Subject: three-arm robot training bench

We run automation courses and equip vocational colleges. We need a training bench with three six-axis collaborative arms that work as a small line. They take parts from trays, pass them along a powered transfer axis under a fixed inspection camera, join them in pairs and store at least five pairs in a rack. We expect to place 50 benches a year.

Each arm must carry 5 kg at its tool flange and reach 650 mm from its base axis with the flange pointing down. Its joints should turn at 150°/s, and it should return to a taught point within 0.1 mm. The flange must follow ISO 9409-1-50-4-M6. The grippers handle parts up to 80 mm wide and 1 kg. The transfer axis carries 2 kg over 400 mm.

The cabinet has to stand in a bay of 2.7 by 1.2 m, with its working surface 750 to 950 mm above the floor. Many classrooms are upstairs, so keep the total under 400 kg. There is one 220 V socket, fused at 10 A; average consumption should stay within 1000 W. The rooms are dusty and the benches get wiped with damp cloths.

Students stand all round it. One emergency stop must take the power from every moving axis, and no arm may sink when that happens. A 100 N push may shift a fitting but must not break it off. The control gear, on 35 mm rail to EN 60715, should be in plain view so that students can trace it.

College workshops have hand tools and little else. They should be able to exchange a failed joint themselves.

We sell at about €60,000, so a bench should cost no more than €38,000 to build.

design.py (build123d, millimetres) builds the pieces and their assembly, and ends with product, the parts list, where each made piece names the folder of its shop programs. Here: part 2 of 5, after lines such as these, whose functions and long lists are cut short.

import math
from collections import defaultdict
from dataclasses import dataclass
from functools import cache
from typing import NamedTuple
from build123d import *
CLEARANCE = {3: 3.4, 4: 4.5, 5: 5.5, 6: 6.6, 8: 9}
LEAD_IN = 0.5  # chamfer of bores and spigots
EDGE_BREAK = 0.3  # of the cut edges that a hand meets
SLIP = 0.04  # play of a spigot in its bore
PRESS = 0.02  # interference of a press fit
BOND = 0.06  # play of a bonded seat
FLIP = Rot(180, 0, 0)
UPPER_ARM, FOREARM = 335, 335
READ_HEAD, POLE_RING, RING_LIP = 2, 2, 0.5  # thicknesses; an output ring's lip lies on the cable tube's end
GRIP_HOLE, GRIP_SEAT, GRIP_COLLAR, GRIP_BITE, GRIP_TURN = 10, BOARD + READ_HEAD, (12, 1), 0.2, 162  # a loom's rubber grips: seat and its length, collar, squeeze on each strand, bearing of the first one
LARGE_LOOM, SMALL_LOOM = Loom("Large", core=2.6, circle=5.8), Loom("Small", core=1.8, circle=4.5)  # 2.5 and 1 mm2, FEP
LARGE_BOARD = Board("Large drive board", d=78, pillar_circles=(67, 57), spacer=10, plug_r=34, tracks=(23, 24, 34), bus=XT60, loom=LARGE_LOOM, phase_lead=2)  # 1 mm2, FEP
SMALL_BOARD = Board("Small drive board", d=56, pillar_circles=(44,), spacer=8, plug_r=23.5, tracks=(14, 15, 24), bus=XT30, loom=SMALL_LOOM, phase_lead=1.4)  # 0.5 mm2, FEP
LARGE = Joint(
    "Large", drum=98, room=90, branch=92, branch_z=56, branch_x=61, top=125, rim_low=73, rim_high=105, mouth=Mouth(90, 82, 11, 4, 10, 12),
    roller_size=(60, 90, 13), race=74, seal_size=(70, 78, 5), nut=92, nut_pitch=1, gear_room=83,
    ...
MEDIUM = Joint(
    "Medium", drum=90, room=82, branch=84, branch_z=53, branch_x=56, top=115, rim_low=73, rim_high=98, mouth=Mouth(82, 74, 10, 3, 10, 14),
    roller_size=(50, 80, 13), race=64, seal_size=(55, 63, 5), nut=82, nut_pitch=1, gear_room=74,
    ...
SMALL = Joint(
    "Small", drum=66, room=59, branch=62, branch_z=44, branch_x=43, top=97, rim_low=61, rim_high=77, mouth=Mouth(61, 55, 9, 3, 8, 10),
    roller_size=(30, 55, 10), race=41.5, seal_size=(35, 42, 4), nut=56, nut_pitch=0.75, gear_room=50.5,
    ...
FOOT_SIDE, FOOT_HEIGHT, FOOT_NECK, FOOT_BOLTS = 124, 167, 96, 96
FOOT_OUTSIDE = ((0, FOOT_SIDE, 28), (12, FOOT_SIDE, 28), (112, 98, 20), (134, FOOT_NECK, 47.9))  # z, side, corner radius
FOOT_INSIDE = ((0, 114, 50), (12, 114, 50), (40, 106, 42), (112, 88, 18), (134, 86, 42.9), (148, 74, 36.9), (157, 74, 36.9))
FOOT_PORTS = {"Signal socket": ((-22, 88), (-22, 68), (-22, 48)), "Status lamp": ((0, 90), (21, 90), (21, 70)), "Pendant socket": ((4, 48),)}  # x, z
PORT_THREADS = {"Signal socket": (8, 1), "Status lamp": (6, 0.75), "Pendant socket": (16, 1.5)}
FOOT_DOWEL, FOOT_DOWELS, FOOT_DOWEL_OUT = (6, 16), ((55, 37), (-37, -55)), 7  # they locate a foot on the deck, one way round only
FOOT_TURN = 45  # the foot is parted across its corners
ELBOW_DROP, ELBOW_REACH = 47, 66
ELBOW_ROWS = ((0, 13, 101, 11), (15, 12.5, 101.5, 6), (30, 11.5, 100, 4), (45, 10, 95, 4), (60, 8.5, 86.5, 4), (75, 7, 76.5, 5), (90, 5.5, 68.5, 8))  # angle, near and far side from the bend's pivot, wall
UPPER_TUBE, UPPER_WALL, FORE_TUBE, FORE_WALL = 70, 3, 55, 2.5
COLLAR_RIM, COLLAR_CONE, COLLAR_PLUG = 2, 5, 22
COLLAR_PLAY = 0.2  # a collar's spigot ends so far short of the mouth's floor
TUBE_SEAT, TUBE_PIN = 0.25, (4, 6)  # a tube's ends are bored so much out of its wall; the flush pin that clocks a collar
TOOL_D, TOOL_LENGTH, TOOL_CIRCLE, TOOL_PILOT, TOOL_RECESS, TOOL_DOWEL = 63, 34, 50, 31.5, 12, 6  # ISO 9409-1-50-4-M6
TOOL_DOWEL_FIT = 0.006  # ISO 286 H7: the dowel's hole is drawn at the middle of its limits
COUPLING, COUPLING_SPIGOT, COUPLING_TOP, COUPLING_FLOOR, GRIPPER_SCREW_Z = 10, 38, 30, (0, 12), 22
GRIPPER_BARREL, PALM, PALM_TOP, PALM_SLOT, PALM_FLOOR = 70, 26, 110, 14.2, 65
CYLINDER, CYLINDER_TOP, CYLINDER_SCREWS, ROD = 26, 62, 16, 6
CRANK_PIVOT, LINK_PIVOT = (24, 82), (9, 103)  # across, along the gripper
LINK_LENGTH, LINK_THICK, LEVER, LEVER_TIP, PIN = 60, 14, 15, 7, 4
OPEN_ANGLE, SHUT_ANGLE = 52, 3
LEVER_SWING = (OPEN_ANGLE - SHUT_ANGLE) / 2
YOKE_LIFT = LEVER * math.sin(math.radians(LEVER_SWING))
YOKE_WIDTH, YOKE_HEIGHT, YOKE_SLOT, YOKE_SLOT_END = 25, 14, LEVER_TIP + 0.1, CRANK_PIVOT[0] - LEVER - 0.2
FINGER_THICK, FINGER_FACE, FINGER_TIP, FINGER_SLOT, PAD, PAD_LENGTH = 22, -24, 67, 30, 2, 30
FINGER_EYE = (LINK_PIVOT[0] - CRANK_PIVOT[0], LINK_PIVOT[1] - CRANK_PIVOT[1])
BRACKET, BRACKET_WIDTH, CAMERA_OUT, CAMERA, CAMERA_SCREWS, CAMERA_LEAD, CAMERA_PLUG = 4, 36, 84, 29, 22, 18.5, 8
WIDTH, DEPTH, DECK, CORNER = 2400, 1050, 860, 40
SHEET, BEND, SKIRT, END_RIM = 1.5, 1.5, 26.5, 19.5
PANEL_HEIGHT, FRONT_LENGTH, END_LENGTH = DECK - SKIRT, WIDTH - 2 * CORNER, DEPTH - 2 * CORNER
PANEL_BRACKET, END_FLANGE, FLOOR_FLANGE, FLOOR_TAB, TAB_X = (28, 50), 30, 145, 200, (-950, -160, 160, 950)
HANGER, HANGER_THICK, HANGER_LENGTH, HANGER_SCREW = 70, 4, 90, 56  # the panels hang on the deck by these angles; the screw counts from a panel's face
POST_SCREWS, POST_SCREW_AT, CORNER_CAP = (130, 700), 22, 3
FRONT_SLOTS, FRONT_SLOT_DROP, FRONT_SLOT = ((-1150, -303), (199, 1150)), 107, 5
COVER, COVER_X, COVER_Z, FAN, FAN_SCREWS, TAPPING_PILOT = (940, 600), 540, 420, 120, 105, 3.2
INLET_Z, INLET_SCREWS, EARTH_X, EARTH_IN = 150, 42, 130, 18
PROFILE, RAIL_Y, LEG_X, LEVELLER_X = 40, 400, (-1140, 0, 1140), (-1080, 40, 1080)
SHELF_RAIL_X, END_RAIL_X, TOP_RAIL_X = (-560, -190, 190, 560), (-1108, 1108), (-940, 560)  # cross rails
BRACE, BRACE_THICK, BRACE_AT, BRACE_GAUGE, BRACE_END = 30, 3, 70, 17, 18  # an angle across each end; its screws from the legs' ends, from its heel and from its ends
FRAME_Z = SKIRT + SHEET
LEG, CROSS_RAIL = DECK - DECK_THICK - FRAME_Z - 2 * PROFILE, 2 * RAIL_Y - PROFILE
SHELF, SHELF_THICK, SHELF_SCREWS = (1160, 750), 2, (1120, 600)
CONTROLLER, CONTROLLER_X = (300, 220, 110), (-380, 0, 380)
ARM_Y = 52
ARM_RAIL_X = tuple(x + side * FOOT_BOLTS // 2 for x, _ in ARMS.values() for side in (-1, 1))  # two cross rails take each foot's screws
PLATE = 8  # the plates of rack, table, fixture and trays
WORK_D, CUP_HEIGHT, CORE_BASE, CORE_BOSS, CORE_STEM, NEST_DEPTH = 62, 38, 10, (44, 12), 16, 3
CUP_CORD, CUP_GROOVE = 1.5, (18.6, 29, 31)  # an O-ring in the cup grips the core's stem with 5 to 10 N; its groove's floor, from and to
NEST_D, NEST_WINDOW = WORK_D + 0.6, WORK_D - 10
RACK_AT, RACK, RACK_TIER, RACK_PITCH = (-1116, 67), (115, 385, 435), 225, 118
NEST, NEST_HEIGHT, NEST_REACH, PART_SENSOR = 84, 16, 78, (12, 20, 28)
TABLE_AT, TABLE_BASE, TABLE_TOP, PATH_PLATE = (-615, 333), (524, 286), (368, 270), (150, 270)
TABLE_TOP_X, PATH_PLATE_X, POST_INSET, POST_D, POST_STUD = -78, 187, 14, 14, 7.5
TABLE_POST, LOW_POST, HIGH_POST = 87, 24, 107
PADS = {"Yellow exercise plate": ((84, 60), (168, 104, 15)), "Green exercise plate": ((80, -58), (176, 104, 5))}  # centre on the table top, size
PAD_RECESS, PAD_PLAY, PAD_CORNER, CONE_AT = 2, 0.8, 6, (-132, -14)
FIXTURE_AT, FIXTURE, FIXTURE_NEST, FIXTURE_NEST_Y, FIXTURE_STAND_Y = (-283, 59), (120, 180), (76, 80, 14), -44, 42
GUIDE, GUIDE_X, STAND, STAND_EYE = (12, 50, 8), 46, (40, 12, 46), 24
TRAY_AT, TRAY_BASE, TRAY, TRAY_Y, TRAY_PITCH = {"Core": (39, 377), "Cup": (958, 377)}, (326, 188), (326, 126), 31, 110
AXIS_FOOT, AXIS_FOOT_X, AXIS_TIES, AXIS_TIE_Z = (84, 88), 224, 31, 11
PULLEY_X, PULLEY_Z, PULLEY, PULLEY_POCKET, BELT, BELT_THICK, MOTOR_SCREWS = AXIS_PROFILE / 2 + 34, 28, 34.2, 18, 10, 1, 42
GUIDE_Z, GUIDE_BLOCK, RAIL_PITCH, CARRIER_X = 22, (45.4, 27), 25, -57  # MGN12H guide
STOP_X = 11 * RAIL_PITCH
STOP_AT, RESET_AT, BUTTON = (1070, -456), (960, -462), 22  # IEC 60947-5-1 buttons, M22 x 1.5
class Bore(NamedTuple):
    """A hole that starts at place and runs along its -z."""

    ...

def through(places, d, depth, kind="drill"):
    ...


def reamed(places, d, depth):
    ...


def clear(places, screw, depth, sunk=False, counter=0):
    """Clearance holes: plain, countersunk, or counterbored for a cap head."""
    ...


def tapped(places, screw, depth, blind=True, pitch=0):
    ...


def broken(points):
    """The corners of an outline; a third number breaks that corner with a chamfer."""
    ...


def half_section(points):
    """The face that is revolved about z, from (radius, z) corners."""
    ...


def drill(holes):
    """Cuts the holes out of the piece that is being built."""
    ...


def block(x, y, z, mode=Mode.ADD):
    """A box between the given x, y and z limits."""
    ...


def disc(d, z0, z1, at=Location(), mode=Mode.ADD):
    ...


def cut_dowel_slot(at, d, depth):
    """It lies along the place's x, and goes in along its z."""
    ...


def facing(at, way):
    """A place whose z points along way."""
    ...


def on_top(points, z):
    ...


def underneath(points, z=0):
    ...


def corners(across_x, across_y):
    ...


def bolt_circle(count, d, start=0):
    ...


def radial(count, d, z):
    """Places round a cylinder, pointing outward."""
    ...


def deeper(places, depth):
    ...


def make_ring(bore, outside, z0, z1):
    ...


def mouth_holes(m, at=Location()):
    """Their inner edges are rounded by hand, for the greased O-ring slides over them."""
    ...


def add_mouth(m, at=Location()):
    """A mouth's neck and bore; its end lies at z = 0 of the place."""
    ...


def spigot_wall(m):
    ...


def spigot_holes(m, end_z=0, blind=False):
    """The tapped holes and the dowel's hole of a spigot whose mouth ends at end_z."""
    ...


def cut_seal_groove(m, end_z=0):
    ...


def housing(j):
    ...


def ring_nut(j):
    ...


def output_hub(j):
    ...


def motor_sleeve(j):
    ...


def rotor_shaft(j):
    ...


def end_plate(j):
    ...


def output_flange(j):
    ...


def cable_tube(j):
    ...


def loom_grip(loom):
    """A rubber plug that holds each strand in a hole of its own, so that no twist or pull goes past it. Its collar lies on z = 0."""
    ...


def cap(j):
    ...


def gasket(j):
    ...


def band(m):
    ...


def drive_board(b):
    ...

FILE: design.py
def make_encoder_head(b):
    return make_ring(GRIP_HOLE, b.tracks[2], -READ_HEAD, 0)


def make_lip_seal(j):
    bore, outside, width = j.seal_size
    with BuildPart() as seal:
        lip, rim = bore / 2 - 0.1, outside / 2 + 0.1
        revolve(half_section([(lip + 0.6, 0), (rim, 0), (rim, width), (rim - 0.9, width), (rim - 0.9, 0.9), (lip + 1.2, 0.9), (lip + 1, width - 1), (lip, width - 1.6)]), Axis.Z)
    return seal.part


# ---------------------------------------------------------------- the links of an arm


def square_loft(rows):
    """Sections of a foot, turned so that its corners lie on x and y."""
    return [Pos(0, 0, z) * Rot(0, 0, FOOT_TURN) * Face(Wire(outline.fillet_2d(r, outline.vertices()).edges())) for z, side, r in rows for outline in [Face.make_rect(side, side)]]


def foot_ports(name):
    """The places of the sockets on the foot's sloping front."""
    (z0, low, _), (z1, high, _) = FOOT_OUTSIDE[1:3]
    lean = (low - high) / 2 / (z1 - z0)
    return [Rot(0, 0, FOOT_TURN) * facing((x, lean * (z - z0) - low / 2, z), (0, -1, lean)) for x, z in FOOT_PORTS[name]]


FOOT_MOUTH = Pos(0, 0, FOOT_HEIGHT)
FOOT_DOWEL_DEPTH = FOOT_DOWEL_OUT + 1
FOOT_SLOT = Rot(0, 0, FOOT_TURN) * Location(Plane(FOOT_DOWELS[1], x_dir=Vector(FOOT_DOWELS[0]) - Vector(FOOT_DOWELS[1])))  # the second dowel's slot points at the first


def foot_bolt_holes():
    sole = lambda points: [Rot(0, 0, FOOT_TURN) * p for p in underneath(points)]
    return tapped(sole(corners(FOOT_BOLTS, FOOT_BOLTS)), 8, 19) + reamed(sole(FOOT_DOWELS[:1]), FOOT_DOWEL[0] + PRESS, FOOT_DOWEL_DEPTH)


def foot_side_holes():
    return mouth_holes(LARGE.mouth, FOOT_MOUTH) + [h for name, (d, pitch) in PORT_THREADS.items() for h in tapped(foot_ports(name), d, 9, False, pitch)]


def make_foot():
    with BuildPart() as foot:
        loft(square_loft(FOOT_OUTSIDE), ruled=True)
        disc(FOOT_NECK, FOOT_OUTSIDE[-1][0], FOOT_HEIGHT - LARGE.mouth.depth)
        add_mouth(LARGE.mouth, FOOT_MOUTH)
        loft(square_loft(FOOT_INSIDE), ruled=True, mode=Mode.SUBTRACT)
        cut_dowel_slot(FOOT_SLOT, FOOT_DOWEL[0], FOOT_DOWEL_DEPTH)
        drill(foot_bolt_holes() + foot_side_holes())
    return foot.part


def make_port(name):
    """A panel socket or lamp; its thread points to -z."""
    d = PORT_THREADS[name][0]
    with BuildPart() as port:
        face = [(0, 2.5), (d / 4, 2.3)] if name == "Status lamp" else [(0, 0.5), (d / 2 - 1, 0.5), (d / 2 - 1, 3.5), (d / 2, 3.5)]
        revolve(half_section([*face, (d / 2, 1.5), (d / 2 + 1.2, 1.5), (d / 2 + 1.2, 0), (d / 2, 0), (d / 2, -7), (0, -7)]), Axis.Z)
    return port.part


ELBOW_MOUTH = Pos(ELBOW_REACH, 0, -ELBOW_DROP) * Rot(0, 90, 0)


def elbow_sections(hollow=0):
    """The outside, or with hollow = 1 the inside."""
    pivot = Pos(ELBOW_REACH - SMALL.mouth.depth, 0, -MEDIUM.mouth.depth)
    return [pivot * Rot(0, -angle, 0) * Pos(-(near + far) / 2, 0, 0) * Face(Wire.make_circle((far - near) / 2 - hollow * wall)) for angle, near, far, wall in ELBOW_ROWS]


def elbow_holes():
    return mouth_holes(MEDIUM.mouth) + mouth_holes(SMALL.mouth, ELBOW_MOUTH)


def make_elbow():
    with BuildPart() as elbow:
        loft(elbow_sections())
        loft(elbow_sections(hollow=1), mode=Mode.SUBTRACT)
        add_mouth(MEDIUM.mouth)
        add_mouth(SMALL.mouth, ELBOW_MOUTH)
        drill(elbow_holes())
    return elbow.part


COLLARS = {LARGE: (UPPER_TUBE, UPPER_WALL), MEDIUM: (UPPER_TUBE, UPPER_WALL), SMALL: (FORE_TUBE, FORE_WALL)}
COLLAR_FACE = COLLAR_RIM + COLLAR_CONE
UPPER_TUBE_LENGTH = UPPER_ARM - LARGE.branch_x - MEDIUM.branch_x - 2 * COLLAR_FACE
FORE_TUBE_LENGTH = FOREARM - ELBOW_REACH - SMALL.branch_x - 2 * COLLAR_FACE


def collar_profile(j):
    m, (tube, wall) = j.mouth, COLLARS[j]
    spigot, plug, end = m.bore / 2 - SLIP / 2, tube / 2 - wall + TUBE_SEAT - BOND, COLLAR_FACE + COLLAR_PLUG
    recess = m.bore / 2 - spigot_wall(m)
    bore = min(recess - 1, plug - 3)
    return [
        (recess, COLLAR_PLAY - m.depth, LEAD_IN), (spigot, COLLAR_PLAY - m.depth, 0.3), (spigot, 0), (m.neck / 2 + 1, 0, 0.3), (m.neck / 2 + 1, COLLAR_RIM), (tube / 2 + 0.5, COLLAR_FACE),
        (plug, COLLAR_FACE), (plug, end, 0.8), (bore, end, LEAD_IN), (bore, 0), (recess, -1)]


def pin_place(d, z, turn=0):
    return Rot(0, 0, turn) * Pos(d / 2, 0, z) * Rot(0, 90, 0)


def collar_holes(j):
    tube, wall = COLLARS[j]
    return spigot_holes(j.mouth) + through([pin_place(tube - 2 * (wall - TUBE_SEAT), COLLAR_FACE + COLLAR_PLUG / 2)], TUBE_PIN[0] - PRESS, TUBE_PIN[1], "ream")


def collar(j):
    """Joins a tube to a mouth of that joint's size."""
    with BuildPart() as part:
        revolve(half_section(collar_profile(j)), Axis.Z)
        cut_seal_groove(j.mouth)
        drill(collar_holes(j))
    return part.part


def tube_profile(d, wall, length):
    bore, seat, depth = d / 2 - wall, d / 2 - wall + TUBE_SEAT, COLLAR_PLUG + 1
    return [(seat, 0, LEAD_IN), (d / 2, 0), (d / 2, length), (seat, length, LEAD_IN), (seat, length - depth), (bore, length - depth - 1), (bore, depth + 1), (seat, depth)]


def tube_holes(d, wall, length, turn):
    """Both are reamed in one jig, so that the joints at the tube's ends lie parallel."""
    return through([pin_place(d, COLLAR_PLUG / 2), pin_place(d, length - COLLAR_PLUG / 2, turn)], TUBE_PIN[0] + PRESS / 2, wall + 0.5, "ream")


UPPER_TUBE_HOLES, FORE_TUBE_HOLES = tube_holes(UPPER_TUBE, UPPER_WALL, UPPER_TUBE_LENGTH, 0), tube_holes(FORE_TUBE, FORE_WALL, FORE_TUBE_LENGTH, 180)


def make_upper_tube():
    with BuildPart() as tube:
        revolve(half_section(tube_profile(UPPER_TUBE, UPPER_WALL, UPPER_TUBE_LENGTH)), Axis.Z)
        drill(UPPER_TUBE_HOLES)
    return tube.part


def make_forearm_tube():
    with BuildPart() as tube:
        revolve(half_section(tube_profile(FORE_TUBE, FORE_WALL, FORE_TUBE_LENGTH)), Axis.Z)
        drill(FORE_TUBE_HOLES)
    return tube.part


TOOL_BOLTS = bolt_circle(4, TOOL_CIRCLE, 45)
TOOL_PIN = [(TOOL_CIRCLE / 2, 0)]
TOOL_FACE = Pos(0, 0, -TOOL_LENGTH) * FLIP
# The wrist's loom ends in two panel sockets, which are put through the flange from inside and held by their nuts.
# The gripper's plug enters the middle one as the dowel guides its coupling home; the camera's lead is screwed to the one at the side
TOOL_ROOM, TOOL_FLOOR = 38, 2
SOCKET_POCKET, SOCKET_POCKET_CORNER, SOCKET_SPOT = (19, 26), 3.5, (12, 0.7)  # the side socket's pocket, wide and far out; the spot face for its nut
TOOL_SOCKET, TOOL_SOCKET_FLAT, CAMERA_SOCKET, SOCKET_BACK, SOCKET_PLAY = (12, 6), 5.2, (8, 13), 7, 0.2  # thread and its length
TOOL_PLUG, TOOL_PLUG_SEAT, TOOL_PLUG_COLLAR, TOOL_PLUG_TIP, TOOL_PLUG_ROOM = 8, 9, (10.5, 1.5), -16.5, 12
PANEL_NUT, PLUG_THREAD, PLUG_BOOT = 2.5, 5.5, (14, 13)  # height; an M8 plug's thread; where its lead leaves, aside and up
TOOL_ROOM_Z = TOOL_RECESS + TOOL_FLOOR - TOOL_LENGTH
TOOL_SOCKET_AT = Pos(0, 0, TOOL_ROOM_Z) * FLIP


def camera_way(out):
    """A place on the side socket's axis, so far from the flange's own."""
    return TOOL_FACE * Location(Plane((0, out, -CAMERA_LEAD), x_dir=(1, 0, 0), z_dir=(0, 1, 0)))


def tool_flange_profile():
    m, pilot = SMALL.mouth, TOOL_PILOT / 2
    return [
        (pilot, -TOOL_LENGTH, LEAD_IN), (TOOL_D / 2, -TOOL_LENGTH, 0.8), (TOOL_D / 2, -m.depth), (m.neck / 2, -m.depth), (m.neck / 2, 0), (m.bore / 2, 0, LEAD_IN),
        (m.bore / 2, -m.depth), (TOOL_ROOM / 2, -m.depth, LEAD_IN), (TOOL_ROOM / 2, TOOL_ROOM_Z), (5, TOOL_ROOM_Z), (5, TOOL_RECESS - TOOL_LENGTH), (pilot, TOOL_RECESS - TOOL_LENGTH)]


def tool_flange_holes():
    side = Bore(camera_way(TOOL_D / 2), CAMERA_SOCKET[0] + SOCKET_PLAY, TOOL_D / 2 - SOCKET_POCKET[1], counter=SOCKET_SPOT)
    return tapped(underneath(TOOL_BOLTS, -TOOL_LENGTH), 6, 14) + reamed(underneath(TOOL_PIN, -TOOL_LENGTH), TOOL_DOWEL + TOOL_DOWEL_FIT, 7) + mouth_holes(SMALL.mouth) + [side]


def make_tool_flange():
    with BuildPart() as flange:
        revolve(half_section(tool_flange_profile()), Axis.Z)
        with BuildSketch(Plane.XY.offset(TOOL_ROOM_Z)):
            RectangleRounded(*SOCKET_POCKET, SOCKET_POCKET_CORNER, align=(Align.CENTER, Align.MAX))
        extrude(amount=-TOOL_ROOM_Z, mode=Mode.SUBTRACT)
        with BuildSketch(Plane.XY.offset(TOOL_ROOM_Z)):  # the flat turns the socket's key to the dowel
            Circle((TOOL_SOCKET[0] + SOCKET_PLAY) / 2)
            split(bisect_by=Plane.YZ.offset(TOOL_SOCKET_FLAT + SOCKET_PLAY / 2), keep=Keep.BOTTOM)
        extrude(amount=-TOOL_FLOOR, mode=Mode.SUBTRACT)
        drill(tool_flange_holes())
    return flange.part


def add_panel_socket(d, length):
    """Its collar lies behind the panel, under z = 0."""
    revolve(half_section([(0, -SOCKET_BACK), (d / 2, -SOCKET_BACK, LEAD_IN), (d / 2, -2), (d / 2 + 1.5, -2), (d / 2 + 1.5, 0), (d / 2, 0), (d / 2, length, LEAD_IN), (0, length)]), Axis.Z)


def make_tool_socket():
    d, length = TOOL_SOCKET
    with BuildPart() as socket:
        add_panel_socket(d, length)
        block((TOOL_SOCKET_FLAT, d), (-d, d), (0, length), Mode.SUBTRACT)
        drill([Bore(Pos(0, 0, length), TOOL_PLUG + SOCKET_PLAY, 9.5, sink=TOOL_PLUG + 1.2)])
    return socket.part


def make_camera_socket():
    d, length = CAMERA_SOCKET
    with BuildPart() as socket:
        add_panel_socket(d, length)
        block((-d, d), (-d / 2 - 0.4, d / 2 + 0.4), (-SOCKET_BACK, length), Mode.INTERSECT)  # a flat of its collar lies on the pocket's floor
        disc(d - 2.5, length - 6, length, mode=Mode.SUBTRACT)
    return socket.part


def panel_nut_holes(d):
    return tapped([Pos(0, 0, PANEL_NUT)], d, PANEL_NUT, blind=False, pitch=1)


def make_panel_nut(d):
    with BuildPart() as nut:
        with BuildSketch():
            RegularPolygon(d / 2 + 1, 6, major_radius=False)
        extrude(amount=PANEL_NUT)
        drill(panel_nut_holes(d))
    return nut.part


PLUG_HOLES = tapped([FLIP], CAMERA_SOCKET[0], PLUG_THREAD, blind=False, pitch=1)


def make_camera_plug():
    """An angled plug with a coupling nut."""
    aside, up = PLUG_BOOT
    with BuildPart() as plug:
        revolve(half_section([(0, 0), (5, 0, 0.3), (5, 7, 0.3), (4.5, 7), (4.5, up + 4.5, 1), (0, up + 4.5)]), Axis.Z)
        disc(6, 0, aside, facing((0, 0, up), (1, 0, 0)))
        drill(PLUG_HOLES)
    return plug.part


def make_flange_plug():
    with BuildPart() as cover:
        revolve(half_section([(0, 0), (5, 0, 0.3), (5, PLUG_THREAD + 1.5, LEAD_IN), (0, PLUG_THREAD + 1.5)]), Axis.Z)
        drill(PLUG_HOLES)
    return cover.part


# ---------------------------------------------------------------- the gripper: z runs from the tool face to the finger tips, which open along x

CYLINDER_BOLTS = [(x * CYLINDER_SCREWS / 2, 0) for x in (-1, 1)]
GRIPPER_SCREWS = [Rot(0, 0, 90) * p for p in radial(2, TOOL_D, GRIPPER_SCREW_Z)] + radial(2, TOOL_D, GRIPPER_SCREW_Z)


def coupling_profile():
    pilot, spigot, seat = TOOL_PILOT / 2 - SLIP / 2, COUPLING_SPIGOT / 2 - SLIP / 2, CYLINDER / 2 + SLIP / 2
    start, (low, high), way = 5 - TOOL_RECESS, COUPLING_FLOOR, TOOL_PLUG_SEAT / 2
    collar_r, ledge = (TOOL_PLUG_COLLAR[0] + SOCKET_PLAY) / 2, high - TOOL_PLUG_COLLAR[1]
    return [
        (12.5, start, LEAD_IN), (pilot, start, LEAD_IN), (pilot, 0), (TOOL_D / 2, 0, LEAD_IN), (TOOL_D / 2, COUPLING, LEAD_IN), (spigot, COUPLING), (spigot, COUPLING_TOP, 0.8),
        (seat, COUPLING_TOP, LEAD_IN), (seat, high), (collar_r, high), (collar_r, ledge), (way, ledge, 0.3), (way, low), (12.5, low)]


def coupling_holes():
    low, high = COUPLING_FLOOR
    return (clear(on_top(TOOL_BOLTS, COUPLING), 6, COUPLING, counter=6.5) + clear(underneath(CYLINDER_BOLTS, low), 3, high - low)
            + tapped(deeper(GRIPPER_SCREWS, (TOOL_D - COUPLING_SPIGOT) / 2), 4, 6.5, blind=False) + through(underneath([(0, 0)], low), TOOL_PLUG_SEAT, high - low, "ream"))


def make_gripper_coupling():
    with BuildPart() as coupling:
        revolve(half_section(coupling_profile()), Axis.Z)
        cut_dowel_slot(Pos(*TOOL_PIN[0]), TOOL_DOWEL, COUPLING)  # it points at the pilot
        drill(coupling_holes())
    return coupling.part


def make_tool_plug(longer=0):
    """The cylinder's base holds its collar down; the cylinder's lead lies in its hollow back. Over a camera's bracket it is longer by the bracket."""
    (collar_d, collar_height), back = TOOL_PLUG_COLLAR, COUPLING_FLOOR[1]
    r, seat, ledge, floor, tip = TOOL_PLUG / 2, TOOL_PLUG_SEAT / 2 + PRESS, back - collar_height, back - TOOL_PLUG_ROOM, TOOL_PLUG_TIP - longer
    with BuildPart() as plug:
        revolve(half_section([
            (0, tip), (r, tip, 0.8), (r, COUPLING_FLOOR[0] - 1), (seat, COUPLING_FLOOR[0]), (seat, ledge), (collar_d / 2, ledge), (collar_d / 2, back),
            (r - 1, back), (r - 1, floor), (0, floor)]), Axis.Z)
    return plug.part


def gripper_body_profile():
    r, bore = TOOL_D / 2, COUPLING_SPIGOT / 2
    return [(bore, COUPLING, LEAD_IN), (r, COUPLING, LEAD_IN), (r, PALM_TOP - 24), (13, PALM_TOP), (0, PALM_TOP), (0, PALM_FLOOR + 1), (bore, PALM_FLOOR + 1)]


def palm_pivots():
    return [facing((side * x, PALM / 2, z), (0, 1, 0)) for x, z in (CRANK_PIVOT, LINK_PIVOT) for side in (-1, 1)]


def gripper_screw_holes():
    return clear(GRIPPER_SCREWS, 4, (TOOL_D - COUPLING_SPIGOT) / 2 + 0.5, counter=5.8)


def make_gripper_body():
    with BuildPart() as body:
        revolve(half_section(gripper_body_profile()), Axis.Z)
        for side in (-1, 1):
            block((-TOOL_D, TOOL_D), sorted((side * PALM / 2, side * TOOL_D)), (GRIPPER_BARREL, PALM_TOP), Mode.SUBTRACT)
        block((-TOOL_D, TOOL_D), (-PALM_SLOT / 2, PALM_SLOT / 2), (PALM_FLOOR, PALM_TOP), Mode.SUBTRACT)
        drill(through(palm_pivots(), PIN - PRESS, PALM, "ream") + gripper_screw_holes())
    return body.part


def cylinder_holes():
    return tapped(underneath(CYLINDER_BOLTS, COUPLING_FLOOR[1]), 3, 6)


def make_gripper_cylinder():
    with BuildPart() as case:
        disc(CYLINDER, COUPLING_FLOOR[1], CYLINDER_TOP)
        disc(ROD + 0.06, CYLINDER_TOP - 30.5, CYLINDER_TOP, mode=Mode.SUBTRACT)
        drill(cylinder_holes())
    return case.part


ROD_LENGTH = CRANK_PIVOT[1] - YOKE_LIFT - YOKE_HEIGHT / 2 - CYLINDER_TOP + 30.5


def make_gripper_rod():
    with BuildPart() as rod:
        disc(ROD, -ROD_LENGTH, 0)
        disc(4, 0, 8)
    return rod.part


def yoke_holes():
    return tapped([facing((0, -YOKE_HEIGHT / 2, LINK_THICK / 2), (0, -1, 0))], 4, YOKE_HEIGHT, blind=False)


def make_yoke():
    with BuildPart() as yoke:
        with BuildSketch():
            RectangleRounded(YOKE_WIDTH, YOKE_HEIGHT, 1)
            with Locations((-YOKE_WIDTH / 2, 0), (YOKE_WIDTH / 2, 0)):
                SlotCenterToCenter(YOKE_WIDTH - 2 * YOKE_SLOT_END, YOKE_SLOT, mode=Mode.SUBTRACT)
        extrude(amount=LINK_THICK)
        drill(yoke_holes())
    return yoke.part


def link_holes():
    return through(on_top([(0, 0), (LINK_LENGTH, 0)], LINK_THICK), PIN + 0.05, LINK_THICK, "ream")


LEVER_ANGLE = 90 + OPEN_ANGLE - LEVER_SWING  # from the crank's arm to its lever


def make_crank():
    with BuildPart() as crank:
        with BuildSketch():
            SlotCenterPoint((LINK_LENGTH / 2, 0), (0, 0), 13)
            with Locations(Rot(0, 0, LEVER_ANGLE)):
                with Locations((LEVER / 2, 0)):
                    Rectangle(LEVER, 5)
                with Locations((LEVER, 0)):
                    Circle(LEVER_TIP / 2)
                with Locations((9.3, 4.1), (9.3, -4.1)):  # the lever's waist clears the yoke's lips
                    SlotCenterToCenter(4, 4.2, mode=Mode.SUBTRACT)
        extrude(amount=LINK_THICK)
        drill(link_holes())
    return crank.part


def make_finger_link():
    with BuildPart() as link:
        with BuildSketch():
            SlotCenterPoint((LINK_LENGTH / 2, 0), (0, 0), 11)
        extrude(amount=LINK_THICK)
        drill(link_holes())
    return link.part


def finger_holes():
    return through(on_top([(0, 0), FINGER_EYE], FINGER_THICK), PIN - PRESS, FINGER_THICK, "ream")


def make_finger():
    with BuildPart() as finger:
        with BuildSketch() as outline:
            Polygon((FINGER_FACE, 18), (-2, -12), (10, -2), (FINGER_FACE + 12, FINGER_SLOT + 6), (FINGER_FACE + 7, FINGER_TIP), (FINGER_FACE, FINGER_TIP), align=None)
            fillet(outline.vertices().sort_by(Axis.Y)[:4], 6)
            fillet(outline.vertices().sort_by(Axis.Y)[-2:], 1)
        extrude(amount=FINGER_THICK)
        block((-30, 15), (-15, FINGER_SLOT), ((FINGER_THICK - PALM_SLOT) / 2, (FINGER_THICK + PALM_SLOT) / 2), Mode.SUBTRACT)
        drill(finger_holes())
    return finger.part


def make_finger_pad():
    with BuildPart() as pad:
        with BuildSketch():
            RectangleRounded(FINGER_THICK, PAD_LENGTH, 2)
        extrude(amount=PAD)
    return pad.part


CAMERA_BOLTS = [(x, y + CAMERA_OUT) for x, y in corners(CAMERA_SCREWS, CAMERA_SCREWS)[::3]]


def make_camera_bracket():
    with BuildPart() as bracket:
        with BuildSketch():
            Circle(TOOL_D / 2)
            with Locations((0, (CAMERA_OUT + BRACKET_WIDTH / 2) / 2)):
                RectangleRounded(BRACKET_WIDTH, CAMERA_OUT + BRACKET_WIDTH / 2, 4)
            Circle(TOOL_PILOT / 2 + 0.25, mode=Mode.SUBTRACT)
            with Locations(*TOOL_BOLTS, *TOOL_PIN):
                Circle(CLEARANCE[6] / 2, mode=Mode.SUBTRACT)
            with Locations((0, CAMERA_OUT)):
                Circle(9.5, mode=Mode.SUBTRACT)
            with Locations((0, CAMERA_OUT - 34)):
                RectangleRounded(16, 20, 4, mode=Mode.SUBTRACT)
            with Locations(*CAMERA_BOLTS):
                Circle(CLEARANCE[3] / 2, mode=Mode.SUBTRACT)
        extrude(amount=BRACKET)
    return bracket.part


def wrist_camera_holes():
    points = corners(CAMERA_SCREWS, CAMERA_SCREWS)[::3]
    return tapped(on_top(points, 0), 3, 6)


def make_wrist_camera():
    with BuildPart() as camera:
        with BuildSketch():
            RectangleRounded(CAMERA, CAMERA, 2)
        extrude(amount=-CAMERA)
        with Locations(*[(0, CAMERA / 2, -z) for z in (8, 14.5, 21)]):  # cooling ribs
            Box(CAMERA, 3, 2.5, mode=Mode.SUBTRACT)
        disc(8, 0, CAMERA_PLUG, facing((0, -CAMERA / 2, -CAMERA_LEAD), (0, -1, 0)))
        revolve(half_section([(0, 0), (9, 0), (9, 14, 0.5), (7, 14), (6, 12), (0, 12.5)]), Axis.Z)
        drill(wrist_camera_holes())
    return camera.part


# ---------------------------------------------------------------- the joints' pieces in their three sizes


def make_large_housing():
    return housing(LARGE)


def make_medium_housing():
    return housing(MEDIUM)


def make_small_housing():
    return housing(SMALL)


def make_large_motor_sleeve():
    return motor_sleeve(LARGE)


def make_medium_motor_sleeve():
    return motor_sleeve(MEDIUM)


def make_small_motor_sleeve():
    return motor_sleeve(SMALL)


def make_large_rotor_shaft():
    return rotor_shaft(LARGE)


def make_medium_rotor_shaft():
    return rotor_shaft(MEDIUM)


def make_small_rotor_shaft():
    return rotor_shaft(SMALL)


def make_large_end_plate():
    return end_plate(LARGE)


def make_medium_end_plate():
    return end_plate(MEDIUM)


def make_small_end_plate():
    return end_plate(SMALL)


def make_large_ring_nut():
    return ring_nut(LARGE)


def make_medium_ring_nut():
    return ring_nut(MEDIUM)


def make_small_ring_nut():
    return ring_nut(SMALL)


def make_large_output_hub():
    return output_hub(LARGE)


def make_medium_output_hub():
    return output_hub(MEDIUM)


def make_small_output_hub():
    return output_hub(SMALL)


def make_large_output_flange():
    return output_flange(LARGE)


def make_medium_output_flange():
    return output_flange(MEDIUM)


def make_small_output_flange():
    return output_flange(SMALL)


def make_large_cable_tube():
    return cable_tube(LARGE)


def make_medium_cable_tube():
    return cable_tube(MEDIUM)


def make_small_cable_tube():
    return cable_tube(SMALL)


def make_large_loom_grip():
    return loom_grip(LARGE_LOOM)


def make_small_loom_grip():
    return loom_grip(SMALL_LOOM)


def make_large_cap():
    return cap(LARGE)


def make_medium_cap():
    return cap(MEDIUM)


def make_small_cap():
    return cap(SMALL)


def make_large_gasket():
    return gasket(LARGE)


def make_medium_gasket():
    return gasket(MEDIUM)


def make_small_gasket():
    return gasket(SMALL)


def make_large_band():
    return band(LARGE.mouth)


def make_medium_band():
    return band(MEDIUM.mouth)


def make_small_band():
    return band(SMALL.mouth)


def make_large_collar():
    return collar(LARGE)


def make_medium_collar():
    return collar(MEDIUM)


def make_small_collar():
    return collar(SMALL)


def make_large_drive_board():
    return drive_board(LARGE_BOARD)


def make_small_drive_board():
    return drive_board(SMALL_BOARD)

# ---------------------------------------------------------------- the cabinet


def profile_outline():
    """40 x 40 aluminium profile with four 8 mm slots."""
    side = [(20, -20, 1.5), (20, -4.1), (15.7, -4.1), (15.7, -10), (12.5, -10), (7.8, -5.3), (7.8, 5.3), (12.5, 10), (15.7, 10), (15.7, 4.1), (20, 4.1)]
    turns = [(1, 0), (0, 1), (-1, 0), (0, -1)]
    return broken([(x * c - y * s, x * s + y * c, *cut) for c, s in turns for x, y, *cut in side])


PROFILE_CORE = 6.8


def profile_ends(length):
    return tapped([Pos(0, 0, length), FLIP], 8, 24)


def upright_holes(stations, screw):
    return clear([facing((0, PROFILE / 2, z), (0, 1, 0)) for z in stations], screw, PROFILE)


def level_holes(stations):
    return clear([facing((PROFILE / 2, 0, z), (1, 0, 0)) for z in stations], 8, PROFILE)


def long_rail_holes():
    """One pattern serves the upper and the lower rails."""
    along = lambda xs: [x + FRONT_LENGTH / 2 for x in sorted(set(xs))]
    return upright_holes(along(LEG_X + LEVELLER_X), 8) + upright_holes(along(TAB_X), 6) + level_holes(along(SHELF_RAIL_X + END_RAIL_X + TOP_RAIL_X + ARM_RAIL_X))


def arm_rail_holes():
    return profile_ends(CROSS_RAIL) + upright_holes([CROSS_RAIL / 2 + ARM_Y + side * FOOT_BOLTS / 2 for side in (-1, 1)], 8)


def leg_holes():
    return profile_ends(LEG) + level_holes((BRACE_AT, LEG - BRACE_AT))


def frame_member(length, holes):
    with BuildPart() as member:
        with BuildSketch():
            Polygon(*profile_outline(), align=None)
            Circle(PROFILE_CORE / 2, mode=Mode.SUBTRACT)
        extrude(amount=length)
        drill(holes)
    return member.part


def make_long_rail():
    return frame_member(FRONT_LENGTH, long_rail_holes())


def make_cross_rail():
    return frame_member(CROSS_RAIL, profile_ends(CROSS_RAIL))


def make_arm_rail():
    return frame_member(CROSS_RAIL, arm_rail_holes())


def make_leg():
    return frame_member(LEG, leg_holes())


def angle_bar(leg, thick, start, end, holes):
    """An equal angle along z with its heel on the axis; its corner's radius is left out"""
    with BuildPart() as bar:
        with BuildSketch(Plane.XY.offset(start)):
            Polygon((0, 0), (leg, 0), (leg, thick), (thick, thick), (thick, leg), (0, leg), align=None)
        extrude(amount=end - start)
        drill(holes)
    return bar.part


BRACE_WAY = Vector(0, 2 * RAIL_Y, LEG - 2 * BRACE_AT)
BRACE_ENDS = (-BRACE_END, BRACE_WAY.length + BRACE_END)
BRACE_HOLES = clear([facing((BRACE_GAUGE, 0, z), (0, -1, 0)) for z in (0, BRACE_WAY.length)], 8, BRACE_THICK)


def make_brace():
    return angle_bar(BRACE, BRACE_THICK, *BRACE_ENDS, BRACE_HOLES)


CLINCH = {4: (5.4, 7.9, 2), 6: (8.7, 11, 4)}  # self-clinching nuts: hole, body, height
HANGER_HOLES = through([facing((HANGER_SCREW - SHEET, 0, 0), (0, -1, 0))], CLINCH[6][0], HANGER_THICK)


def make_hanger():
    return angle_bar(HANGER, HANGER_THICK, -HANGER_LENGTH / 2, HANGER_LENGTH / 2, HANGER_HOLES)


def make_levelling_foot():
    with BuildPart() as foot:
        revolve(half_section([(0, 0), (25, 0), (25, 6), (9, 10), (4, 10), (4, FRAME_Z + PROFILE + 20), (0, FRAME_Z + PROFILE + 20)]), Axis.Z)
        with BuildSketch(Plane.XY.offset(10)):
            RegularPolygon(6.5, 6, major_radius=False)
        extrude(amount=4)
    return foot.part


T_NUT_HOLES = tapped([Pos(0, 0, -1)], 6, 8.5, blind=False)


def make_t_nut():
    with BuildPart() as nut:
        block((-4, 4), (-10, 10), (-4.3, -1))
        block((-7, 7), (-10, 10), (-9.5, -4.3))
        drill(T_NUT_HOLES)
    return nut.part


POST_LENGTH, POST_FLAT, POST_WALL = PANEL_HEIGHT - CORNER_CAP, 6, 3


def corner_post_holes():
    return tapped([facing(at, way) for z in POST_SCREWS for at, way in (((0, POST_SCREW_AT, z), (-1, 0, 0)), ((POST_SCREW_AT, 0, z), (0, -1, 0)))], 5, POST_FLAT + 0.5, blind=False)


def quadrant(r, inset=0):
    with BuildSketch() as sector:
        Circle(r)
        with Locations((inset, inset)):
            Rectangle(r, r, align=Align.MIN, mode=Mode.INTERSECT)
    return sector.sketch


def make_corner_post():
    outside, room = quadrant(CORNER), quadrant(CORNER - POST_WALL, POST_FLAT)
    with BuildPart() as post:
        extrude(outside, POST_LENGTH)
        extrude(room, POST_LENGTH, mode=Mode.SUBTRACT)
        chamfer(post.edges().group_by(Axis.Z)[0], EDGE_BREAK)
        drill(corner_post_holes())
    return post.part


def make_corner_cap():
    outside, plug = quadrant(CORNER), quadrant(CORNER - POST_WALL + PRESS, POST_FLAT - PRESS)
    with BuildPart() as part:
        extrude(outside, CORNER_CAP)
        extrude(plug, -10)
    return part.part


def strip_section(points, plane):
    """A bent strip of sheet from the corners of its outside; it turns left at each of them."""
    ways = [(Vector(b) - Vector(a)).normalized() for a, b in zip(points, points[1:])]
    inward = [Vector(-w.Y, w.X) for w in ways]
    mitres = [inward[0], *((a + b) / (1 + a.dot(b)) for a, b in zip(inward, inward[1:])), inward[-1]]
    inner = [Vector(p) + m * SHEET for p, m in zip(points, mitres)]
    face = Face(Wire.make_polygon([*map(Vector, points), *inner[::-1]]))
    for bends, radius in ((points[1:-1], BEND + SHEET), (inner[1:-1], BEND)):
        face = face.fillet_2d(radius, [face.vertices().sort_by_distance(Vector(p))[0] for p in bends])
    return plane * face


def cut_edges(sheet, thick=SHEET):
    """Both edges of a sheet's outline and openings. Those of its round holes stay sharp, for clinch nuts and tapping screws."""
    cuts = sheet.faces().filter_by(lambda face: face.area < thick * face.outer_wire().length / 2)
    return cuts.edges().filter_by(lambda edge: not edge.is_closed and abs(edge.length - thick) > 0.01)


EARTH_STUD = Location(Plane((EARTH_X, SHEET, EARTH_IN), x_dir=(-1, 0, 0), z_dir=(0, 1, 0)))  # in each panel's floor flange, on bare steel


def add_panel(length, rim, floor):
    """A channel: its outer face lies on z = 0, y runs up the cabinet, and the flanges point inward."""
    extrude(strip_section([(0, floor), (0, 0), (PANEL_HEIGHT, 0), (PANEL_HEIGHT, rim)], Plane.YZ), length / 2, both=True)
    drill(clear([EARTH_STUD], 4, SHEET + 0.3))


BRACKET_OUTLINE = [(-PANEL_BRACKET[0], 0), (0, 0), (0, PANEL_BRACKET[0])]
BRACKET_HOLE = CORNER - POST_SCREW_AT - SHEET
BRACKET_SCREW = facing((-SHEET, 0, BRACKET_HOLE), (-1, 0, 0))


def make_panel_bracket():
    with BuildPart() as bracket:
        extrude(strip_section(BRACKET_OUTLINE, Plane.XZ), PANEL_BRACKET[1] / 2, both=True)
        drill(clear([BRACKET_SCREW], 5, SHEET + 0.3))
    return bracket.part


def bracket_places(length):
    return [Pos(side * length / 2, y, SHEET) * Rot(0, 0, 90 - 90 * side) for side in (-1, 1) for y in POST_SCREWS]


def floor_flange_holes():
    return through([facing((x, SHEET, DEPTH / 2 - RAIL_Y), (0, 1, 0)) for x in TAB_X], CLINCH[6][0], SHEET + 0.3)


def front_cutouts():
    """The two long slots; the panel is seen from inside, so that they change sides."""
    with BuildSketch() as cutouts:
        for x0, x1 in FRONT_SLOTS:
            with Locations((-(x0 + x1) / 2, PANEL_HEIGHT - FRONT_SLOT_DROP)):
                SlotOverall(x1 - x0, FRONT_SLOT)
    return cutouts.sketch


COVER_SCREWS = [(x * (COVER[0] / 2 - 10), y * (COVER[1] / 2 - 10)) for x in (-1, 1) for y in (-1, 1)]
FAN_BOLTS = corners(FAN_SCREWS, FAN_SCREWS)[::3]


def rear_cutouts():
    with BuildSketch() as cutouts:
        with Locations((-COVER_X, COVER_Z), (COVER_X, COVER_Z)):
            RectangleRounded(COVER[0] - 40, COVER[1] - 40, 15)
            with Locations(*COVER_SCREWS):
                Circle(CLINCH_HOLE / 2)
        with Locations((0, INLET_Z)):  # IEC 60320 C20 inlet
            RectangleRounded(32.5, 25, 2)
            with GridLocations(INLET_SCREWS, 0, 2, 1):
                Circle(CLEARANCE[4] / 2)
    return cutouts.sketch


TAB_EDGES = [-FRONT_LENGTH / 2, *(x + side * FLOOR_TAB / 2 for x in TAB_X for side in (-1, 1)), FRONT_LENGTH / 2]
FLOOR_GAPS = list(zip(TAB_EDGES[::2], TAB_EDGES[1::2]))
FLOOR_RELIEF = BEND + SHEET + 0.5  # the gaps between the tabs reach past the bend


def long_panel(cutouts):
    """It hangs on the deck; four tabs tie its foot to the lower rail, so that it braces the frame."""
    with BuildPart() as panel:
        add_panel(FRONT_LENGTH, CORNER, FLOOR_FLANGE)
        for gap in FLOOR_GAPS:
            block(gap, (0, FLOOR_RELIEF), (0, FLOOR_FLANGE), Mode.SUBTRACT)
        extrude(cutouts, SHEET, mode=Mode.SUBTRACT)
        chamfer(cut_edges(panel), EDGE_BREAK)
        drill(floor_flange_holes())
    return panel.part


def make_front_panel():
    return long_panel(front_cutouts())


def make_rear_panel():
    return long_panel(rear_cutouts())


def make_end_panel():
    with BuildPart() as panel:
        add_panel(END_LENGTH, END_RIM, END_FLANGE)
        chamfer(cut_edges(panel), EDGE_BREAK)
    return panel.part


def make_service_cover():
    with BuildPart() as cover:
        with BuildSketch():
            RectangleRounded(*COVER, 8)
            with Locations(*COVER_SCREWS, *FAN_BOLTS):
                Circle(CLEARANCE[4] / 2, mode=Mode.SUBTRACT)
            with GridLocations(0, 10, 1, 9):
                SlotOverall(84, 5, mode=Mode.SUBTRACT)
        extrude(amount=SHEET)
        chamfer(cut_edges(cover), EDGE_BREAK)
    return cover.part


def make_fan():
    with BuildPart() as fan:
        with BuildSketch():
            RectangleRounded(FAN, FAN, 5)
            Circle(FAN / 2 - 3, mode=Mode.SUBTRACT)
            Circle(21)
            with PolarLocations(0, 4):
                Rectangle(FAN / 2 - 1, 6, align=(Align.MIN, Align.CENTER))
            with Locations(*corners(FAN_SCREWS, FAN_SCREWS)):
                Circle(TAPPING_PILOT / 2, mode=Mode.SUBTRACT)
        extrude(amount=25)
    return fan.part


def make_mains_inlet():
    with BuildPart() as inlet:
        with BuildSketch():
            RectangleRounded(54, 32, 6)
            with GridLocations(INLET_SCREWS, 0, 2, 1):
                Circle(CLEARANCE[4] / 2, mode=Mode.SUBTRACT)
        extrude(amount=3)
        with BuildSketch():
            RectangleRounded(32, 24.5, 2)
        extrude(amount=-24)
        block((-14.5, 14.5), (-10.5, 10.5), (-16, 3), Mode.SUBTRACT)
    return inlet.part


LUG, TOOTHED_WASHER = 0.8, 0.8  # the washer lies under the lug and bites the bare metal


def make_earth_lug():
    with BuildPart() as lug:
        disc(8, 0, LUG)
        block((0, 15), (-2.5, 2.5), (0, LUG))
        block((8, 15), (-2.5, 2.5), (0, 5))
        disc(4.3, 0, LUG, mode=Mode.SUBTRACT)
    return lug.part


NUTS = {4: (7, 3.2), 8: (13, 6.8), BUTTON: (25, 4)}  # ISO 4032, and the buttons' own: across flats, height
WASHERS, WASHER = {6: (6.4, 12), 8: (8.4, 16)}, 1.6  # ISO 7089: bore and outside; thickness
FRAME_WASHER, FRAME_WASHER_THICK = (8.4, 23), 4  # DIN 6340, hardened: it spans the slot's lips and bears on the profile's walls


def make_nut(d):
    flats, height = NUTS[d]
    with BuildPart() as nut:
        with BuildSketch():
            RegularPolygon(flats / 2, 6, major_radius=False)
            Circle(d / 2, mode=Mode.SUBTRACT)
        extrude(amount=height)
    return nut.part


CONTROLLER_EARS = [(0, y * (CONTROLLER[1] / 2 + 10)) for y in (-1, 1)]  # their screws come out between the cross rails


def make_shelf():
    with BuildPart() as shelf:
        with BuildSketch():
            RectangleRounded(*SHELF, 5)
            with Locations(*corners(*SHELF_SCREWS)):
                Circle(CLEARANCE[6] / 2, mode=Mode.SUBTRACT)
            with Locations(*[(x + u, v) for x in CONTROLLER_X for u, v in CONTROLLER_EARS]):
                Circle(TAPPING_PILOT / 2, mode=Mode.SUBTRACT)
        extrude(amount=SHELF_THICK)
        chamfer(cut_edges(shelf, SHELF_THICK), EDGE_BREAK)
    return shelf.part


def make_arm_controller():
    length, depth, height = CONTROLLER
    with BuildPart() as case:
        with BuildSketch():
            RectangleRounded(length, depth, 6)
        extrude(amount=height)
        block((-40, 40), (-depth / 2 - 20, depth / 2 + 20), (0, 2))
        drill(clear(on_top(CONTROLLER_EARS, 2), 4, 2))
    return case.part


def plate(length, width, thick=PLATE, radius=3):
    """Adds a plate with round corners that stands on z = 0."""
    with BuildSketch() as outline:
        RectangleRounded(length, width, radius)
    extrude(outline.sketch, thick)


def add_nests(points, top):
    for x, y in points:
        disc(NEST_D, top - NEST_DEPTH, top, Pos(x, y), Mode.SUBTRACT)


# ---------------------------------------------------------------- workpieces, rack, table, fixture and trays


def cup_profile():
    pocket, stem = CORE_BOSS[0] / 2 + 0.2, CORE_STEM / 2 + 0.2
    return [(pocket, 0, 1), (WORK_D / 2, 0, 1), (WORK_D / 2, CUP_HEIGHT, 3), (stem, CUP_HEIGHT, 2.5), (stem, CORE_BOSS[1] + 0.5, 1), (pocket, CORE_BOSS[1] + 0.5)]


def make_cup():
    with BuildPart() as cup:
        revolve(half_section(cup_profile()), Axis.Z)
        disc(*CUP_GROOVE, mode=Mode.SUBTRACT)
    return cup.part


def core_profile():
    boss, shoulder, top = CORE_BOSS[0] / 2, CORE_BASE + CORE_BOSS[1], CORE_BASE + CUP_HEIGHT
    return [(0, 0), (WORK_D / 2, 0, 1), (WORK_D / 2, CORE_BASE, 1), (boss, CORE_BASE), (boss, shoulder, 1.5), (CORE_STEM / 2, shoulder), (CORE_STEM / 2, top, 1.5), (0, top)]


def make_core():
    with BuildPart() as core:
        revolve(half_section(core_profile()), Axis.Z)
    return core.part


RACK_SIDE, RACK_SPAN = RACK[2] - 2 * PLATE, RACK[1] - 2 * PLATE - 4
RACK_TIES = corners(80, RACK_SPAN + PLATE)
RACK_BOLTS = [(-30, -120), (-30, 120)]
RACK_NESTS = [(0, k * RACK_PITCH) for k in (-1, 0, 1)]
NEST_BOLTS = [(-35, -35), (-35, 35)]
SENSOR_AT = (NEST_REACH - PART_SENSOR[0] / 2, 0)
RACK_WAY, RACK_WAY_D = (-42, 58), 14  # the sensors' leads go down here
RACK_WAY_HOLE = through(on_top([RACK_WAY], PLATE), RACK_WAY_D, PLATE)


def rack_shelf_holes():
    return tapped(on_top([(x + u, y + v) for x, y in RACK_NESTS for u, v in NEST_BOLTS], PLATE), 4, PLATE, blind=False)


def rack_base_holes():
    return clear(underneath(RACK_TIES), 4, PLATE, sunk=True) + clear(on_top(RACK_BOLTS, PLATE), 6, PLATE, sunk=True) + RACK_WAY_HOLE


def rack_top_holes():
    return clear(on_top(RACK_TIES, PLATE), 4, PLATE, sunk=True) + rack_shelf_holes()


def rack_tier_holes():
    return tapped([facing((x, math.copysign(RACK_SPAN / 2, y), PLATE / 2), (0, y, 0)) for x, y in RACK_TIES], 4, 10) + rack_shelf_holes() + RACK_WAY_HOLE


def rack_side_screws():
    return on_top([(x, RACK_TIER - 1.5 * PLATE - RACK_SIDE / 2) for x, _ in RACK_TIES[::2]], PLATE)


def rack_side_holes():
    return clear(rack_side_screws(), 4, PLATE, sunk=True) + tapped([facing((x, math.copysign(RACK_SIDE / 2, y), PLATE / 2), (0, y, 0)) for x, y in RACK_TIES], 4, 10)


def drilled_plate(length, width, holes, thick=PLATE, radius=3):
    with BuildPart() as part:
        plate(length, width, thick, radius)
        drill(holes)
    return part.part


def make_rack_base():
    return drilled_plate(*RACK[:2], rack_base_holes(), radius=1)


def make_rack_top():
    return drilled_plate(*RACK[:2], rack_top_holes(), radius=1)


def make_rack_tier():
    return drilled_plate(RACK[0], RACK_SPAN, rack_tier_holes(), radius=1)


def make_rack_side():
    return drilled_plate(RACK[0], RACK_SIDE, rack_side_holes(), radius=1)


NEST_TONGUE = 6
SENSOR_BOLTS = [(SENSOR_AT[0], y) for y in (-6, 6)]


def rack_nest_holes():
    return clear(on_top(NEST_BOLTS, NEST_HEIGHT), 4, NEST_HEIGHT, counter=5) + clear(on_top([*SENSOR_BOLTS, SENSOR_AT], NEST_TONGUE), 3, NEST_TONGUE)


def make_rack_nest():
    with BuildPart() as nest:
        with BuildSketch() as outline:
            Rectangle(NEST, NEST)
            Rectangle(NEST_REACH, 26, align=(Align.MIN, Align.CENTER))
            fillet(outline.vertices(), 5.5)
        extrude(amount=NEST_HEIGHT)
        block((NEST / 2, NEST_REACH), (-NEST, NEST), (NEST_TONGUE, NEST_HEIGHT), Mode.SUBTRACT)
        add_nests([(0, 0)], NEST_HEIGHT)
        drill(rack_nest_holes())
    return nest.part


PART_SENSOR_HOLES = tapped(underneath([(0, y) for _, y in SENSOR_BOLTS]), 3, 6)


def make_part_sensor():
    with BuildPart() as sensor:
        plate(*PART_SENSOR, 1.5)
        disc(7, -0.6, 0, facing((-PART_SENSOR[0] / 2, 0, 20), (-1, 0, 0)), Mode.SUBTRACT)
        drill(PART_SENSOR_HOLES)
    return sensor.part


def post_points(size, x=0, y=0):
    return [(x + u, y + v) for u, v in corners(size[0] - 2 * POST_INSET, size[1] - 2 * POST_INSET)]


def post_profile(length):
    r = POST_D / 2
    return [(0, 0), (r, 0, LEAD_IN), (r, length, LEAD_IN), (2.3, length), (2.3, length + 2), (3, length + 2), (3, length + POST_STUD, 0.8), (0, length + POST_STUD)]


POST_HOLES = tapped([FLIP], 6, 10)


def post(length):
    """A spacer with a tapped hole at z = 0 and a stud at its other end."""
    with BuildPart() as part:
        revolve(half_section(post_profile(length)), Axis.Z)
        drill(POST_HOLES)
    return part.part


def make_table_post():
    return post(TABLE_POST)


def make_low_post():
    return post(LOW_POST)


def high_post_stud():
    return PLATE + POST_STUD


def high_post_profile():
    return [(r, z + PLATE * (z > HIGH_POST + 2), *cut) for r, z, *cut in post_profile(HIGH_POST)]


def make_high_post():
    with BuildPart() as part:
        revolve(half_section(high_post_profile()), Axis.Z)
        drill(POST_HOLES)
    return part.part


TABLE_POSTS = post_points(TABLE_TOP, TABLE_TOP_X) + post_points(PATH_PLATE, PATH_PLATE_X)
TABLE_BOLTS = [(-200, 0), (200, 0)]


def table_base_holes():
    return tapped(on_top(TABLE_POSTS, PLATE), 6, PLATE, blind=False) + clear(on_top(TABLE_BOLTS, PLATE), 6, PLATE, sunk=True)


def make_table_base():
    return drilled_plate(*TABLE_BASE, table_base_holes())


def table_top_holes():
    return clear(on_top(post_points(TABLE_TOP), PLATE), 6, PLATE, sunk=True) + clear(on_top([CONE_AT], PLATE), 6, PLATE)


def make_table_top():
    with BuildPart() as top:
        plate(*TABLE_TOP)
        with BuildSketch(Plane.XY.offset(PLATE)):
            for centre, (length, width, _) in PADS.values():
                with Locations(centre):
                    RectangleRounded(length + PAD_PLAY, width + PAD_PLAY, PAD_CORNER + PAD_PLAY / 2)
        extrude(amount=-PAD_RECESS, mode=Mode.SUBTRACT)
        drill(table_top_holes())
    return top.part


def exercise_plate(name):
    with BuildPart() as part:
        plate(*PADS[name][1], PAD_CORNER)
    return part.part


def make_yellow_exercise_plate():
    return exercise_plate("Yellow exercise plate")


def make_green_exercise_plate():
    return exercise_plate("Green exercise plate")


PATHS = (((-24, -72), 52, 40, 6), ((-24, 4), 52, 64, 6), ((-24, 80), 52, 44, 6), ((36, -58), 40, 40, 19.9))  # centre, length, width, corner
PATH_GROOVE, PATH_DEPTH, PATH_SLOT = 2, 0.5, ((22, 30), 70, 8)


def path_plate_holes():
    return clear(on_top(post_points(PATH_PLATE), PLATE), 6, PLATE, sunk=True)


def make_path_plate():
    """The grooves are the figures that the arm is taught to trace."""
    with BuildPart() as part:
        plate(*PATH_PLATE)
        with BuildSketch(Plane.XY.offset(PLATE)):
            for centre, length, width, r in PATHS:
                with Locations(centre):
                    RectangleRounded(length + PATH_GROOVE, width + PATH_GROOVE, r + PATH_GROOVE / 2)
                    RectangleRounded(length - PATH_GROOVE, width - PATH_GROOVE, r - PATH_GROOVE / 2, mode=Mode.SUBTRACT)
        extrude(amount=-PATH_DEPTH, mode=Mode.SUBTRACT)
        with BuildSketch():
            with Locations(PATH_SLOT[0]):
                SlotOverall(*PATH_SLOT[1:], rotation=90)
        extrude(amount=PLATE, mode=Mode.SUBTRACT)
        drill(path_plate_holes())
    return part.part


def cone_profile():
    return [(0, 0), (34, 0, 1), (34, 14, 2), (14, 14), (1, 44), (0, 44)]


def make_calibration_cone():
    with BuildPart() as cone:
        revolve(half_section(cone_profile()), Axis.Z)
        drill(POST_HOLES)
    return cone.part


FIXTURE_POSTS = post_points(FIXTURE)
FIXTURE_NEST_BOLTS = [(x, -33) for x in (-28, 28)]
GUIDE_BOLTS = [(0, -15), (0, 15)]
STAND_BOLTS = [(-13, 0), (13, 0)]
FIXTURE_WALL, FIXTURE_CORNER, FIXTURE_WAY = 3, 10, (0, FIXTURE_STAND_Y + 36)


def make_fixture_case():
    with BuildPart() as case:
        with BuildSketch():
            RectangleRounded(*FIXTURE, FIXTURE_CORNER)
            RectangleRounded(*(v - 2 * FIXTURE_WALL for v in FIXTURE), FIXTURE_CORNER - FIXTURE_WALL, mode=Mode.SUBTRACT)
        extrude(amount=TABLE_POST)
    return case.part


def fixture_guides():
    return [(side * GUIDE_X, FIXTURE_NEST_Y + 10) for side in (-1, 1)]


def fixture_top_holes():
    taps = [(x, y + FIXTURE_NEST_Y) for x, y in FIXTURE_NEST_BOLTS] + [(x + u, y + v) for x, y in fixture_guides() for u, v in GUIDE_BOLTS]
    return (clear(on_top(FIXTURE_POSTS, PLATE), 6, PLATE, sunk=True) + tapped(on_top(taps, PLATE), 4, PLATE, blind=False)
            + clear(on_top([(x, y + FIXTURE_STAND_Y) for x, y in STAND_BOLTS], PLATE), 4, PLATE) + through(on_top([FIXTURE_WAY], PLATE), 8, PLATE))


def make_fixture_top():
    return drilled_plate(FIXTURE[0] + 4, FIXTURE[1] + 4, fixture_top_holes(), radius=FIXTURE_CORNER + 2)


def fixture_nest_holes():
    return clear(on_top(FIXTURE_NEST_BOLTS, FIXTURE_NEST[2]), 4, FIXTURE_NEST[2], counter=4.5)


def make_fixture_nest():
    with BuildPart() as nest:
        plate(*FIXTURE_NEST)
        add_nests([(0, 0)], FIXTURE_NEST[2])
        disc(NEST_WINDOW, 0, FIXTURE_NEST[2], mode=Mode.SUBTRACT)
        drill(fixture_nest_holes())
    return nest.part


def guide_holes():
    return clear(on_top(GUIDE_BOLTS, GUIDE[2]), 4, GUIDE[2], sunk=True)


def make_fixture_guide():
    return drilled_plate(*GUIDE[:2], guide_holes(), GUIDE[2], 2)


STAND_LOCK, STAND_CROWN = facing((0, STAND[2], STAND[1] / 2), (0, 1, 0)), STAND[2] - STAND_EYE - 9  # the screw on top locks the sensor


def stand_holes():
    return (tapped([STAND_LOCK], 6, STAND_CROWN + 1, blind=False) + tapped(on_top([(0, STAND_EYE)], STAND[1]), 18, STAND[1], False, 1)
            + tapped([facing((x, 0, STAND[1] / 2), (0, -1, 0)) for x, _ in STAND_BOLTS], 4, 10))


def make_sensor_stand():
    with BuildPart() as stand:
        with BuildSketch() as outline:
            Rectangle(STAND[0], STAND[2], align=(Align.CENTER, Align.MIN))
            fillet(outline.vertices().group_by(Axis.Y)[-1], 18)
        extrude(amount=STAND[1])
        drill(stand_holes())
    return stand.part


def make_barrel_sensor():
    with BuildPart() as sensor:
        revolve(half_section([(0, -22), (9, -22, 1), (9, 0), (12, 0), (12, 4), (9, 4), (9, 14, 1), (0, 14)]), Axis.Z)
    return sensor.part


TRAY_POSTS = post_points(TRAY)
TRAY_NESTS = [(k * TRAY_PITCH, 8) for k in (-1, 0, 1)]
TRAY_BOLTS = [(x, -62) for x in (-80, 80)]


def tray_base_holes():
    return tapped(on_top(post_points(TRAY, 0, TRAY_Y), PLATE), 6, PLATE, blind=False) + clear(on_top(TRAY_BOLTS, PLATE), 6, PLATE, sunk=True)


def make_tray_base():
    return drilled_plate(*TRAY_BASE, tray_base_holes())


def tray_holes():
    return clear(on_top(TRAY_POSTS, PLATE), 6, PLATE)


def make_tray():
    with BuildPart() as tray:
        plate(*TRAY)
        add_nests(TRAY_NESTS, PLATE)
        drill(tray_holes())
    return tray.part


# ---------------------------------------------------------------- the belt axis: x runs along it, z = 0 is the underside of its profile

BELT_WAY = ((-10.5, 10.5), (6, 16))
AXIS_FOOT_TIES = [(-28, -AXIS_TIES / 2), (28, AXIS_TIES / 2)]
AXIS_FOOT_BOLTS = [(-24, -34), (24, -34), (0, 34)]
RAIL_SCREWS, RAIL_STOPS = [(k * RAIL_PITCH, 0) for k in range(-8, 9, 4)], [(-STOP_X, 0), (STOP_X, 0)]
CARRIAGE_BOLTS = corners(20, 20)
BELT_TOP = PULLEY_Z + PULLEY / 2
